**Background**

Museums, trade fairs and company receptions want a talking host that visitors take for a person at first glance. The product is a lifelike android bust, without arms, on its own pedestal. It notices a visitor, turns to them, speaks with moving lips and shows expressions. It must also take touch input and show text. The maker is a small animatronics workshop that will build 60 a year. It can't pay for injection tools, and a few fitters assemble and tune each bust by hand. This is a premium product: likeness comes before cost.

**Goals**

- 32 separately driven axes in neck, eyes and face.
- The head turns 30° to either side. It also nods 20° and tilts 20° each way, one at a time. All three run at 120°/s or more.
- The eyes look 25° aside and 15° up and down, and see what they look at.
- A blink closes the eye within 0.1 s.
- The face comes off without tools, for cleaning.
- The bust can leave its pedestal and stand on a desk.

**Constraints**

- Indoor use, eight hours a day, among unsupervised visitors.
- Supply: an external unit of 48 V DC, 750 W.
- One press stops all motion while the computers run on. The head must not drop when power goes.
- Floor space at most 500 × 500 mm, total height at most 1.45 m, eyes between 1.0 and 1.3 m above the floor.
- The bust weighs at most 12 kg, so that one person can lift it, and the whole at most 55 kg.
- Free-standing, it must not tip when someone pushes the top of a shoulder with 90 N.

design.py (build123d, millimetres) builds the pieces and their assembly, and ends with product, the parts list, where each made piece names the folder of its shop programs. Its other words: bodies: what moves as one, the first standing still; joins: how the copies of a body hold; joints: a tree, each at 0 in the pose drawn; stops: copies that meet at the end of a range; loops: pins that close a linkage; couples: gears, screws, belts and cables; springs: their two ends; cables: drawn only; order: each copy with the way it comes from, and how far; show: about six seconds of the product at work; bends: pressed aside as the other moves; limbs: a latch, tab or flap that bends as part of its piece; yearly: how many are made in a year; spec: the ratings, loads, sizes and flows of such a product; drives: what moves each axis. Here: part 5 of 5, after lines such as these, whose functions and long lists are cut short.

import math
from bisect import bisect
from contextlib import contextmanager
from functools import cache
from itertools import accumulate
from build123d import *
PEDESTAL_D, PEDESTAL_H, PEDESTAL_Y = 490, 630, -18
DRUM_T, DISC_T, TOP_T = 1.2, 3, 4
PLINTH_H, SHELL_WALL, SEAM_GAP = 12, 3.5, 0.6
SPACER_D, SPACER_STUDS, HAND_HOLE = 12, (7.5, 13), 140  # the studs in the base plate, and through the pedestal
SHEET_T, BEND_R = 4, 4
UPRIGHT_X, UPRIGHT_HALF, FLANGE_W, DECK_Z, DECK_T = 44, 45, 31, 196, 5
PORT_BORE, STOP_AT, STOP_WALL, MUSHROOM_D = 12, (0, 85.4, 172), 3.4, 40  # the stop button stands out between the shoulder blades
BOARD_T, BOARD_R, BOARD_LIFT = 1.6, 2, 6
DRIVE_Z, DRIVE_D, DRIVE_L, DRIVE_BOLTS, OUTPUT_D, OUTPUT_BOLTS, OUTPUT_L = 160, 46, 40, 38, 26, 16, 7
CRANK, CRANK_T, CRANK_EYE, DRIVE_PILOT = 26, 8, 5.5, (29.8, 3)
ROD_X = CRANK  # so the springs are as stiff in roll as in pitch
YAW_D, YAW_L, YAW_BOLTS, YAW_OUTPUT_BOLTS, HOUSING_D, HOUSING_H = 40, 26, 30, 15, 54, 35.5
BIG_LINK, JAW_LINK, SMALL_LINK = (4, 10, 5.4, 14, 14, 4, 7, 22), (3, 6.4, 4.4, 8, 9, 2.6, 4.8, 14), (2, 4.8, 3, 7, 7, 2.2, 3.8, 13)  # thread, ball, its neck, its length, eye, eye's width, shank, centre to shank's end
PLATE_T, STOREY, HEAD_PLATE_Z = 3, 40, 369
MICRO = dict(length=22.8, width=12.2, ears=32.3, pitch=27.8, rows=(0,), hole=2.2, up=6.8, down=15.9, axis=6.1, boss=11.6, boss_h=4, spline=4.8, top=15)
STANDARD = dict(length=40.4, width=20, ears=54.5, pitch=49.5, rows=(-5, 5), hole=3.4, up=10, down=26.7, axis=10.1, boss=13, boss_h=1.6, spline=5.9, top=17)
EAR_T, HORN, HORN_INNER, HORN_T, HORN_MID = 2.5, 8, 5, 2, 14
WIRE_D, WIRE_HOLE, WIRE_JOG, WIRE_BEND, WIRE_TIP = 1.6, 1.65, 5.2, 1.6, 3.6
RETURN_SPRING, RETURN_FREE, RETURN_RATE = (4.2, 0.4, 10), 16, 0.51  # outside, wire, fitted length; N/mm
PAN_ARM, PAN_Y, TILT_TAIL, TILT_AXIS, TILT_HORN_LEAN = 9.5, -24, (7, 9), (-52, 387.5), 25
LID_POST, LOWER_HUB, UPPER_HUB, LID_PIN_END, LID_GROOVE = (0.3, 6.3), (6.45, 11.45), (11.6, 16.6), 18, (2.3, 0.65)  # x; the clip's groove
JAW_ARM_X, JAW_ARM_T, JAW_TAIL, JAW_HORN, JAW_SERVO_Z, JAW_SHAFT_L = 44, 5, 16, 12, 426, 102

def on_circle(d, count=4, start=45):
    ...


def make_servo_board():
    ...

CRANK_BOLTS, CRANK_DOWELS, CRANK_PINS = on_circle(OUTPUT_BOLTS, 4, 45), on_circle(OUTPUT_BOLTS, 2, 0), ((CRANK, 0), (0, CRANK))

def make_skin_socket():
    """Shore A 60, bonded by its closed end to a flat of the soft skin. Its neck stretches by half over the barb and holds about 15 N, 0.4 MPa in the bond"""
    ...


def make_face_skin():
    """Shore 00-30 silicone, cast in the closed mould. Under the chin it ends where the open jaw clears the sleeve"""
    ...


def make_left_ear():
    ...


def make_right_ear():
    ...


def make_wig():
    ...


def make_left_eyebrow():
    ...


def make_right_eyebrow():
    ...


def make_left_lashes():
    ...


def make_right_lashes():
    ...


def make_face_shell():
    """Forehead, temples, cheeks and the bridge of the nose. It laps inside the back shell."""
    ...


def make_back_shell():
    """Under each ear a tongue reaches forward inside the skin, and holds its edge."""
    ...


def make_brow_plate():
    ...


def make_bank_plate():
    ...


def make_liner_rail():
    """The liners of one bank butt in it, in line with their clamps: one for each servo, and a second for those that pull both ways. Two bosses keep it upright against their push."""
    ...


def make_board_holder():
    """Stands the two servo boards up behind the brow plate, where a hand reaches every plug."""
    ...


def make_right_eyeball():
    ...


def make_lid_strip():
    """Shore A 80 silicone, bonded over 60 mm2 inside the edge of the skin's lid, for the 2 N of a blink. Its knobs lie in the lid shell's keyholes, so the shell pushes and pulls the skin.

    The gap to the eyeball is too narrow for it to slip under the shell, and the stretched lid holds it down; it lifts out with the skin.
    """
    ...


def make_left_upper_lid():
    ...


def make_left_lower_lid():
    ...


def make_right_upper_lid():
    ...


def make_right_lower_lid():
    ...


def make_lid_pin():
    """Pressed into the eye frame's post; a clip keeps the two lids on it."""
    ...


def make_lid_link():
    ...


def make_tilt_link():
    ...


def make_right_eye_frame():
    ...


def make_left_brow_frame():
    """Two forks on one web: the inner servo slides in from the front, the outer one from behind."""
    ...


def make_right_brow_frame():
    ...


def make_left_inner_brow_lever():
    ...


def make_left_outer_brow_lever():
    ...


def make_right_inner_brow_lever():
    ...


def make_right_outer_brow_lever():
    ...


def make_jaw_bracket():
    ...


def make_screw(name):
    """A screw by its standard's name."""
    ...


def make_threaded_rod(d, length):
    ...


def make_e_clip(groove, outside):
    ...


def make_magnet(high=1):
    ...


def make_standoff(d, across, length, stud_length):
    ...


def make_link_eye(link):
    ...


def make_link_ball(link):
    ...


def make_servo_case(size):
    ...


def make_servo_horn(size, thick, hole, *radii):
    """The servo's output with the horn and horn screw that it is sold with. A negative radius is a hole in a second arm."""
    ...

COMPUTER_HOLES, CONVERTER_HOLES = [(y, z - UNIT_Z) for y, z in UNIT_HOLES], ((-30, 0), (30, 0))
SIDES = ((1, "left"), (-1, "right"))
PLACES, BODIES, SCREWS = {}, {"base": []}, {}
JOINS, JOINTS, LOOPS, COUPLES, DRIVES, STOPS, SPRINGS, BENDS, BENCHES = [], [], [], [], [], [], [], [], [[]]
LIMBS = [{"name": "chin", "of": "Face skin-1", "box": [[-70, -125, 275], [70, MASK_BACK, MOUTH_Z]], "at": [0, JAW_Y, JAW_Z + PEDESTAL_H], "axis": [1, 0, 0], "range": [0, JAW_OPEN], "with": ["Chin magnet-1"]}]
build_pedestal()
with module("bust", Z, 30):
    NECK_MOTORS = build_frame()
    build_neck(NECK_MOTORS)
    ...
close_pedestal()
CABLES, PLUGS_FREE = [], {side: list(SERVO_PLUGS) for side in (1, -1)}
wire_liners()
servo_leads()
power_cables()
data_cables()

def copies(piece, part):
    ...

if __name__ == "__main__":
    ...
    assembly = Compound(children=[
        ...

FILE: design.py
        *copies("Micro servo horn", make_servo_horn(MICRO, HORN_T, WIRE_HOLE, HORN)),  # Micro servo horn
        *copies("Bank servo horn", make_servo_horn(MICRO, HORN_T, WIRE_HOLE, HORN_INNER, -HORN_INNER)),  # Bank servo horn
        *copies("Tilt link", make_tilt_link()),  # Tilt link
        *copies("Left lower lid", make_left_lower_lid()),  # Left lower lid
        *copies("Left upper lid", make_left_upper_lid()),  # Left upper lid
        *copies("Lid pin", make_lid_pin()),  # Lid pin
        *copies("Lid clip", make_e_clip(LID_GROOVE[0], 6)),  # Lid clip
        *copies("Lid link", make_lid_link()),  # Lid link
        *copies("Right eye frame", make_right_eye_frame()),  # Right eye frame
        *copies("Right eyeball", make_right_eyeball()),  # Right eyeball
        *copies("Right lower lid", make_right_lower_lid()),  # Right lower lid
        *copies("Right upper lid", make_right_upper_lid()),  # Right upper lid
        *copies("Head standoff", make_standoff(3, 5.5, STOREY, 6)),  # Head standoff
        *copies("Brow plate", make_brow_plate()),  # Brow plate
        *copies("Left brow frame", make_left_brow_frame()),  # Left brow frame
        *copies("Left inner brow lever", make_left_inner_brow_lever()),  # Left inner brow lever
        *copies("Left outer brow lever", make_left_outer_brow_lever()),  # Left outer brow lever
        *copies("Right brow frame", make_right_brow_frame()),  # Right brow frame
        *copies("Right inner brow lever", make_right_inner_brow_lever()),  # Right inner brow lever
        *copies("Right outer brow lever", make_right_outer_brow_lever()),  # Right outer brow lever
        *copies("Jaw bracket", make_jaw_bracket()),  # Jaw bracket
        *copies("Jaw servo case", make_servo_case(STANDARD)),  # Jaw servo case
        *copies("Jaw servo horn", make_servo_horn(STANDARD, 4, 3, JAW_HORN)),  # Jaw servo horn
        *copies("Threaded rod M3x60", make_threaded_rod(3, 60)),  # Threaded rod M3x60
        *copies("Ball link M3 eye", make_link_eye(JAW_LINK)),  # Ball link M3 eye
        *copies("Ball link M3 ball", make_link_ball(JAW_LINK)),  # Ball link M3 ball
        *copies("Board holder", make_board_holder()),  # Board holder
        *copies("Servo board", make_servo_board()),  # Servo board
        *copies("Bank plate", make_bank_plate()),  # Bank plate
        *copies("Liner rail", make_liner_rail()),  # Liner rail
        *copies("Lid strip", make_lid_strip()),  # Lid strip
        *copies("Face shell", make_face_shell()),  # Face shell
        *copies("Back shell", make_back_shell()),  # Back shell
        *copies("Face skin", make_face_skin()),  # Face skin
        *copies("Skin socket", make_skin_socket()),  # Skin socket
        *copies("Chin magnet", make_magnet(3)),  # Chin magnet
        *copies("Left ear", make_left_ear()),  # Left ear
        *copies("Left eyebrow", make_left_eyebrow()),  # Left eyebrow
        *copies("Left lashes", make_left_lashes()),  # Left lashes
        *copies("Right ear", make_right_ear()),  # Right ear
        *copies("Right eyebrow", make_right_eyebrow()),  # Right eyebrow
        *copies("Right lashes", make_right_lashes()),  # Right lashes
        *copies("Wig", make_wig()),  # Wig
        *copies("Button screw M3x6", make_screw("ISO7380 M3x6")),  # Button screw M3x6
        *copies("Button screw M4x25", make_screw("ISO7380 M4x25")),  # Button screw M4x25
        *copies("Button screw M4x8", make_screw("ISO7380 M4x8")),  # Button screw M4x8
        *copies("Button screw M4x10", make_screw("ISO7380 M4x10")),  # Button screw M4x10
        *copies("Button screw M3x10", make_screw("ISO7380 M3x10")),  # Button screw M3x10
        *copies("Cap screw M3x14", make_screw("ISO4762 M3x14")),  # Cap screw M3x14
        *copies("Button screw M4x20", make_screw("ISO7380 M4x20")),  # Button screw M4x20
        *copies("Button screw M4x12", make_screw("ISO7380 M4x12")),  # Button screw M4x12
        *copies("Cap screw M4x12", make_screw("ISO4762 M4x12")),  # Cap screw M4x12
        *copies("Countersunk screw M3x12", make_screw("ISO10642 M3x12")),  # Countersunk screw M3x12
        *copies("Button screw M3x12", make_screw("ISO7380 M3x12")),  # Button screw M3x12
        *copies("Cap screw M3x10", make_screw("ISO4762 M3x10")),  # Cap screw M3x10
        *copies("Tapping screw 2x6.5", make_screw("TAPPING 2x6.5")),  # Tapping screw 2x6.5
        *copies("Tapping screw 2x13", make_screw("TAPPING 2x13")),  # Tapping screw 2x13
        *copies("Tapping screw 2.9x8", make_screw("TAPPING 2.9x8")),  # Tapping screw 2.9x8
        *copies("Tapping screw 2.9x13", make_screw("TAPPING 2.9x13")),  # Tapping screw 2.9x13
        *copies("Cap screw M4x16", make_screw("ISO4762 M4x16")),  # Cap screw M4x16
        *copies("Tapping screw 2.9x9.5", make_screw("TAPPING 2.9x9.5")),  # Tapping screw 2.9x9.5
        *copies("Button screw M3x8", make_screw("ISO7380 M3x8")),  # Button screw M3x8
        *copies("Pan screw M2x10", make_screw("ISO7045 M2x10")),  # Pan screw M2x10
        *copies("Tapping screw 2x12", make_screw("TAPPING 2x12")),  # Tapping screw 2x12
        *copies("Button screw M3x14", make_screw("ISO7380 M3x14")),  # Button screw M3x14
        *copies("Pan screw M2x6", make_screw("ISO7045 M2x6")),  # Pan screw M2x6
        *copies("Button screw M3x25", make_screw("ISO7380 M3x25")),  # Button screw M3x25
        *copies("Button screw M6x16", make_screw("ISO7380 M6x16")),  # Button screw M6x16
        *copies("Tapping screw 2.9x6.5", make_screw("TAPPING 2.9x6.5")),  # Tapping screw 2.9x6.5
    ])


def made(material, finish, *names):
    return {name: {"folder": name.lower().replace(" ", "_"), "material": material, "finish": finish} for name in names}


def hands(*names):
    return [f"{hand} {name}" for name in names for hand in ("Left", "Right")]


def bought(name, material, finish, grams, *threads):
    return {"bought": name, "material": material, "finish": finish, "grams": grams, **({"threads": [t for group in threads for t in group]} if threads else {})}


def threads(d, points, z0, z1, male=False, pitch=None):
    return [{"male": male, "d": d, "pitch": pitch or PITCHES[d], "from": [x, y, z0], "to": [x, y, z1]} for x, y in points]


def link_thread(link):
    return [{"male": False, "d": link[0], "pitch": PITCHES[link[0]], "from": [link[7], 0, 0], "to": [link[4] * 0.66, 0, 0]}]


def standoff(d, across, length, stud_length, grams):
    return bought(f"brass hexagon standoff with stud, M{d}, {length} long", "brass", "brass", grams,
                  threads(d, MIDDLE, 0, -stud_length, True), threads(d, MIDDLE, length, length - min(2 * d, length - 1)))


def expression(seconds, yaw=0, pitch=0, roll=0, pan=0, tilt=0, lids=0, brow=0, smile=0, lips=0, jaw=0):
    """One step of the show. Lids, smile and lips go from 0 to 1; the rest are degrees."""
    paired = {"eye pan": pan, "eye tilt": tilt, "upper lid": 30 * lids, "lower lid": -6 * lids, "inner brow": brow, "outer brow": brow, "cheek": -6 * smile, "nose wing": -2 * smile,
              "corner lift": -4 * smile, "corner draw": 3 * smile, "upper lip": -3 * lips, "lower lip": 3 * lips}
    single = {"neck yaw": yaw, "neck pitch": pitch, "neck roll": roll, "jaw": jaw, "middle upper lip": -3 * lips, "middle lower lip": 3 * lips, "tongue": -12 * lips}
    return {"move": {**single, **{f"{hand} {axis}": value for _, hand in SIDES for axis, value in paired.items()}}, "seconds": seconds}


MIDDLE, WHITE, GREY, SKIN, NYLON = [(0, 0)], "#e6e5e8 paint", "#404044 paint", "#e9bd9f plastic", "#4a4a4e plastic"
BLACK, PITCHES = "#202023 anodised", {2: 0.4, 2.5: 0.45, 3: 0.5, 4: 0.7, 6: 1}
MICRO_NAME, JAW_NAME = "micro servo 23 x 12, 6 V 0.7 A, metal gears 250:1, 0.18 N m, with potentiometer and horn", "standard servo 40 x 20, 6 V 2 A, metal gears, 1 N m, with potentiometer and horn"
NECK_NAME = "brushless servo actuator 46 x 40, 48 V, planetary 10:1, 1.6 N m rated, 4 N m peak, 14-bit absolute encoder, CAN driver"
YAW_NAME = "brushless servo actuator 40 x 26, 48 V, planetary 10:1, 1 N m rated, 2.5 N m peak, 14-bit absolute encoder, CAN driver"
PORT_THREAD = threads(16, MIDDLE, 0, 11.5, True, 1) + threads(PORT_BORE, MIDDLE, 11.5, 3, pitch=1)

product = {
    "name": "Lifelike android bust on pedestal",
    "yearly": 60,
    "pieces": {
        **made("stainless steel 304", "stainless steel", "Pedestal drum", "Pedestal disc", "Hatch cover", "Lid link", "Tilt link"),
        **made("acrylic", "#b9d0e4 plastic", "Pedestal top"),
        **made("acrylic", "#141416 plastic", "Camera bar window"),
        **made("mild steel S235", "zinc steel", "Base plate", "Upright", "Pedestal weight"),
        **made("aluminium 5052-H32", "aluminium", "Neck deck", "Yoke plate", "Head plate", "Brow plate", "Bank plate"),
        **made("aluminium 5052-H32", GREY, "Port panel"),
        **made("aluminium 6061-T6", BLACK, "Neck post", "Neck cross", "Front cheek", "Rear cheek", "Crank", "Yaw housing", "Yaw hub"),
        **made("aluminium 6061-T6", "aluminium", "Lens ring"),
        **made("stainless steel 303", "stainless steel", "Trunnion", "Jaw shaft", "Lid pin"),
        **made("PA12", WHITE, "Chest panel", "Back panel", *hands("shell"), "Collar"),
        **made("PA12", GREY, "Grille"),
        **made("PA12", "#151517 paint", "Plinth"),
        **made("PA12", "#dcae92 paint", *hands("upper lid", "lower lid")),
        **made("PA12", "#c2686c paint", "Tongue"),
        **made("PA12", NYLON, "Face shell", "Jaw", "Jaw slider", "Jaw bracket", "Mouth frame", "Sleeve hoop", "Board holder", "Liner rail", "Eye cross", "Middle upper lip lever", "Upper lip lever", "Middle lower lip lever", "Lower lip lever",
               *hands("eye frame", "brow frame", "inner brow lever", "outer brow lever", "nose lever", "cheek lever", "corner carrier", "corner finger")),
        **made("PA12", "#2b2b2e plastic", "Back shell"),
        **made("resin", "#f3efe9 plastic", *hands("eyeball"), "Upper teeth", "Lower teeth"),
        **made("resin", "#3d2618 plastic", "Iris"),
        **made("silicone", SKIN, "Face skin", "Skin socket", "Lid strip", *hands("ear")),
        **made("silicone", "#3c3c40 plastic", "Neck sleeve"),
        **made("FR4", "green", "Power board", "Servo board"),
        "Wig": bought("wig, dark hair combed back, on a stretch lace cap", "fabric", "#1a1512 plastic", 160),
        **{name: bought(f"eyebrow hair, {name.split()[0].lower()}", "fabric", "#5d4436 plastic", 0.2) for name in hands("eyebrow")},
        **{name: bought(f"eyelash hair, {name.split()[0].lower()}", "fabric", "#17110f plastic", 0.1) for name in hands("lashes")},
        "Neck actuator case": bought(NECK_NAME, "aluminium", BLACK, 170, threads(3, on_circle(DRIVE_BOLTS), 0, -7)),
        "Neck actuator output": bought(NECK_NAME, "steel", "steel", 40, threads(3, CRANK_BOLTS, OUTPUT_L, OUTPUT_L - 7)),
        "Yaw actuator case": bought(YAW_NAME, "aluminium", BLACK, 110, threads(3, on_circle(YAW_BOLTS), -YAW_L, 7 - YAW_L)),
        "Yaw actuator output": bought(YAW_NAME, "steel", "steel", 25, threads(3, on_circle(YAW_OUTPUT_BOLTS, start=0), 1, -6)),
        "Micro servo case": bought(MICRO_NAME, "pa6, glass-filled", "black plastic", 12.7),
        "Micro servo horn": bought(MICRO_NAME, "pom", "white plastic", 1.1),
        "Bank servo horn": bought(MICRO_NAME, "pom", "white plastic", 1.1),
        "Pan servo horn": bought(MICRO_NAME, "aluminium", "aluminium", 1.6, threads(2, [(PAN_ARM, 0)], MICRO["top"], MICRO["top"] - 2.5)),
        "Jaw servo case": bought(JAW_NAME, "pa6, glass-filled", "black plastic", 53.8),
        "Jaw servo horn": bought(JAW_NAME, "aluminium", "aluminium", 3.5, threads(3, [(JAW_HORN, 0)], STANDARD["top"], STANDARD["top"] - 4)),
        "Ball link M4 eye": bought("ball link M4, bore 4, swings 33 degrees", "aluminium", "aluminium", 2.5, link_thread(BIG_LINK)),
        "Ball link M4 ball": bought("ball link M4, bore 4, swings 33 degrees", "bearing steel", "chrome", 3.5),
        "Ball link M3 eye": bought("ball link M3, bore 3, swings 22 degrees", "pa6, glass-filled", "black plastic", 0.4, link_thread(JAW_LINK)),
        "Ball link M3 ball": bought("ball link M3, bore 3, swings 22 degrees", "stainless steel", "stainless steel", 0.8),
        "Ball link M2 eye": bought("ball link M2, bore 2, swings 24 degrees", "pa6, glass-filled", "black plastic", 0.2, link_thread(SMALL_LINK)),
        "Ball link M2 ball": bought("ball link M2, bore 2, swings 24 degrees", "brass", "brass", 0.4),
        **{f"Threaded rod {size}": {"bought": f"ROD {size}", "finish": "blackened steel"} for size in ("M4x120", "M2x50", "M3x60")},
        **{f"Bearing {size} {which} ring": {"bought": f"BEARING {size}"} for size in ("688", "6805", "684") for which in ("inner", "outer")},
        **{f"Pin {size}": {"bought": f"ISO2338 {size}"} for size in ("2x8", "2x9", "2x12")},
        "Upper lever shaft": {"bought": "ISO2338 3x86"},
        "Lower lever shaft": {"bought": "ISO2338 3x34"},
        "E-clip": {"bought": "DIN6799 3.2"},
        "Lid clip": {"bought": "DIN6799 2.3"},
        "Return spring": bought(f"compression spring, wire 0.4, outside 4.2, 9 coils, free length {RETURN_FREE}, {RETURN_RATE} N/mm", "spring steel", "steel", 0.13),
        "Tendon ferrule": bought("crimp ferrule for a 0.6 strand", "brass", "brass", 0.12),
        "Tendon clamp": bought("swivelling screw-lock connector for a 0.6 strand, with pin and set screw", "brass", "nickel", 0.7),
        "Clamp keeper": bought("press-on keeper ring for a 1.6 pin, sold with the screw-lock connector", "brass", "nickel", 0.02),
        **{f"Insert M{d}": {"bought": f"INSERT M{d}x6"} for d in (3, 4)},
        "Dowel 3x10": {"bought": "ISO2338 3x10"},
        "Stop pin": bought("hardened dowel pin 5 m6 x 40, steel, ISO 8734", "hardened steel, 60 HRC", "ground steel", 6.1),
        "Roll stop pin": bought("hardened dowel pin 5 m6 x 50, steel, ISO 8734", "hardened steel, 60 HRC", "ground steel", 7.6),
        "Stop buffer": bought("polyurethane rubber tube 8 x 5, Shore A 90, 24 long", "rubber", "black rubber", 0.9),
        **{name: bought("hardened dowel pin 4 m6 x 16, steel, ISO 8734", "hardened steel, 60 HRC", "ground steel", 1.6) for name in ("Yaw stop pin", "Crank stop pin")},
        "Balance spring": bought("extension spring, wire 1.4, outside 12, 26 coils, free length 56, 1.2 N/mm, initial tension 10 N", "spring steel", "steel", 11),
        "Long spring post": bought(f"grooved spring post M4, {UPRIGHT_X - ROD_X} to the groove", "steel", "blackened steel", 5, threads(4, MIDDLE, 0, -SHEET_T + 0.3, True)),
        "Short spring post": bought("grooved spring post M4, 7 to the groove", "steel", "blackened steel", 2.3, threads(4, MIDDLE, 0, -CRANK_T + 0.3, True)),
        "Mounting spacer": bought("steel hexagon spacer M6, 16 long, with a stud at each end", "steel", "zinc steel", 15,
                                  threads(6, MIDDLE, 0, -SPACER_STUDS[1], True), threads(6, MIDDLE, PLINTH_H + TOP_T, PLINTH_H + TOP_T + SPACER_STUDS[0], True)),
        "Flange nut M6": bought("serrated flange nut M6, DIN 6923", "steel", "zinc steel", 3.3, threads(6, MIDDLE, 0, 6)),
        "Deck grommet": bought("oval rubber grommet for a 34 x 16 slot, 5 mm panel", "rubber", "black rubber", 1),
        "Head grommet": bought("oval rubber grommet for a 34 x 16 slot, 3 mm panel", "rubber", "black rubber", 0.8),
        "Nut M4": {"bought": "ISO4032 M4"},
        "Magnet": {"bought": "MAGNET 5x1"},
        "Chin magnet": {"bought": "MAGNET 5x3"},
        "Foot": {"bought": "FOOT 12x3"},
        "Head standoff": standoff(3, 5.5, STOREY, 6, 8.9),
        "Board standoff M3": standoff(3, 5.5, BOARD_LIFT, 6, 1.3),
        "Touchscreen": bought("7 inch touch display with cover glass and driver board, 12 V 4 W", "glass", "#0e0e10 plastic", 290),
        "Chest camera": bought("USB colour camera module with M12 lens, 5 V 1 W", "plastic", "black plastic", 12),
        "Eye camera": bought("USB colour camera head 8 mm, 5 V 0.5 W", "stainless steel", "black plastic", 2),
        "Microphone array": bought("USB linear array of four microphones, 35 mm pitch, 5 V", "FR4", "green", 14),
        "Loudspeaker": bought("2 inch loudspeaker with square frame, 4 ohm 5 W", "zinc steel", "black plastic", 140),
        "Grille cloth": bought("self-adhesive acoustic cloth", "fabric", "black plastic", 0.6),
        "Main computer": bought("fanless embedded PC with wireless LAN, CAN, I2C, serial port and 60 V digital inputs and outputs, 12 V 45 W", "aluminium", BLACK, 720, threads(4, COMPUTER_HOLES, 0, 8)),
        "Display computer": bought("Android display board with 2 x 5 W amplifier, 12 V 15 W", "FR4", "green", 75),
        "Face converter": bought("DC-DC converter 48 V to 6 V 30 A, potted, with two outputs that are each limited to 15 A", "aluminium", "aluminium", 280, threads(4, CONVERTER_HOLES, 0, 8)),
        "Computer converter": bought("DC-DC converter 48 V to 12 V 8 A, potted", "aluminium", "aluminium", 190, threads(4, CONVERTER_HOLES, 0, 8)),
        "Fan": bought("case fan 6015, 12 V 1.5 W", "pbt, glass-filled", "black plastic", 34),
        "Supply socket": bought("rear-mounted M12 power socket, L-coded, 63 V 16 A", "zinc alloy, nickel plated", "nickel", 12, PORT_THREAD),
        "Serial socket": bought("rear-mounted M12 data socket, A-coded, 4 pins", "zinc alloy, nickel plated", "nickel", 12, PORT_THREAD),
        "Remote stop socket": bought("rear-mounted M12 socket, B-coded, 60 V 4 A", "zinc alloy, nickel plated", "nickel", 12, PORT_THREAD),
        "Bridging plug": bought("M12 bridging plug, B-coded", "zinc alloy, nickel plated", "nickel", 9, threads(PORT_BORE, MIDDLE, 0, -7, True, 1)),
        "Stop button": bought("emergency stop button, 40 mm mushroom head for a 16 mm hole, latching, normally closed, 48 V 1 A", "plastic", "red plastic", 23, threads(16, MIDDLE, 0, -10, True, 1)),
        "Panel nut M8": bought("panel nut M8 x 0.75", "brass", "nickel", 0.6, threads(8, MIDDLE, 0, 2, pitch=0.75)),
        "Panel nut M16": bought("panel nut M16 x 1", "brass", "nickel", 1.5, threads(16, MIDDLE, 0, 2, pitch=1)),
        "Power button": bought("panel push button M8, 24 V 0.1 A", "plastic", "#8a8a8f plastic", 2, threads(8, MIDDLE, 0, -10, True, 0.75)),
        **{name: {"bought": standard} for name, standard in SCREWS.items()},
    },
    "bodies": BODIES,
    "joins": JOINS,
    "joints": JOINTS,
    "stops": STOPS,
    "loops": LOOPS,
    "couples": COUPLES,
    "drives": DRIVES,
    "springs": SPRINGS,
    "bends": BENDS + [["Neck sleeve-1", name] for name in ("Sleeve hoop-1", "Back shell-1", "Head plate-1", "Yaw housing-1")],
    "cables": CABLES,
    "order": BENCHES[0],
    "limbs": LIMBS,
    "show": [
        expression(0.9, yaw=26, pitch=-4, pan=18),
        expression(0.2, yaw=26, pitch=-4, pan=6, lids=1),
        expression(0.25, yaw=26, pitch=-4, smile=1, brow=-8),
        expression(0.45, yaw=26, roll=8, smile=1, brow=-8),
        expression(0.45, yaw=20, pitch=14, tilt=-10, smile=1, brow=-8),
        expression(0.4, yaw=14, pitch=-4, jaw=12, lips=1),
        expression(0.2, yaw=14, pitch=-4, jaw=2),
        expression(0.2, yaw=14, pitch=-4, jaw=9, lips=0.6),
        expression(0.2, yaw=14, pitch=-4),
        expression(1.3, yaw=-26, pitch=-5, pan=-20, tilt=6),
        expression(0.35, yaw=-26, roll=-8, lids=1),
        expression(0.2, yaw=-26, roll=-8),
        expression(1.1),
    ],
    "spec": {"grams": 10500 + 40200, "volts": 48, "watts": 750, "size": [PEDESTAL_D, PEDESTAL_D, PEDESTAL_H + 541]},
}
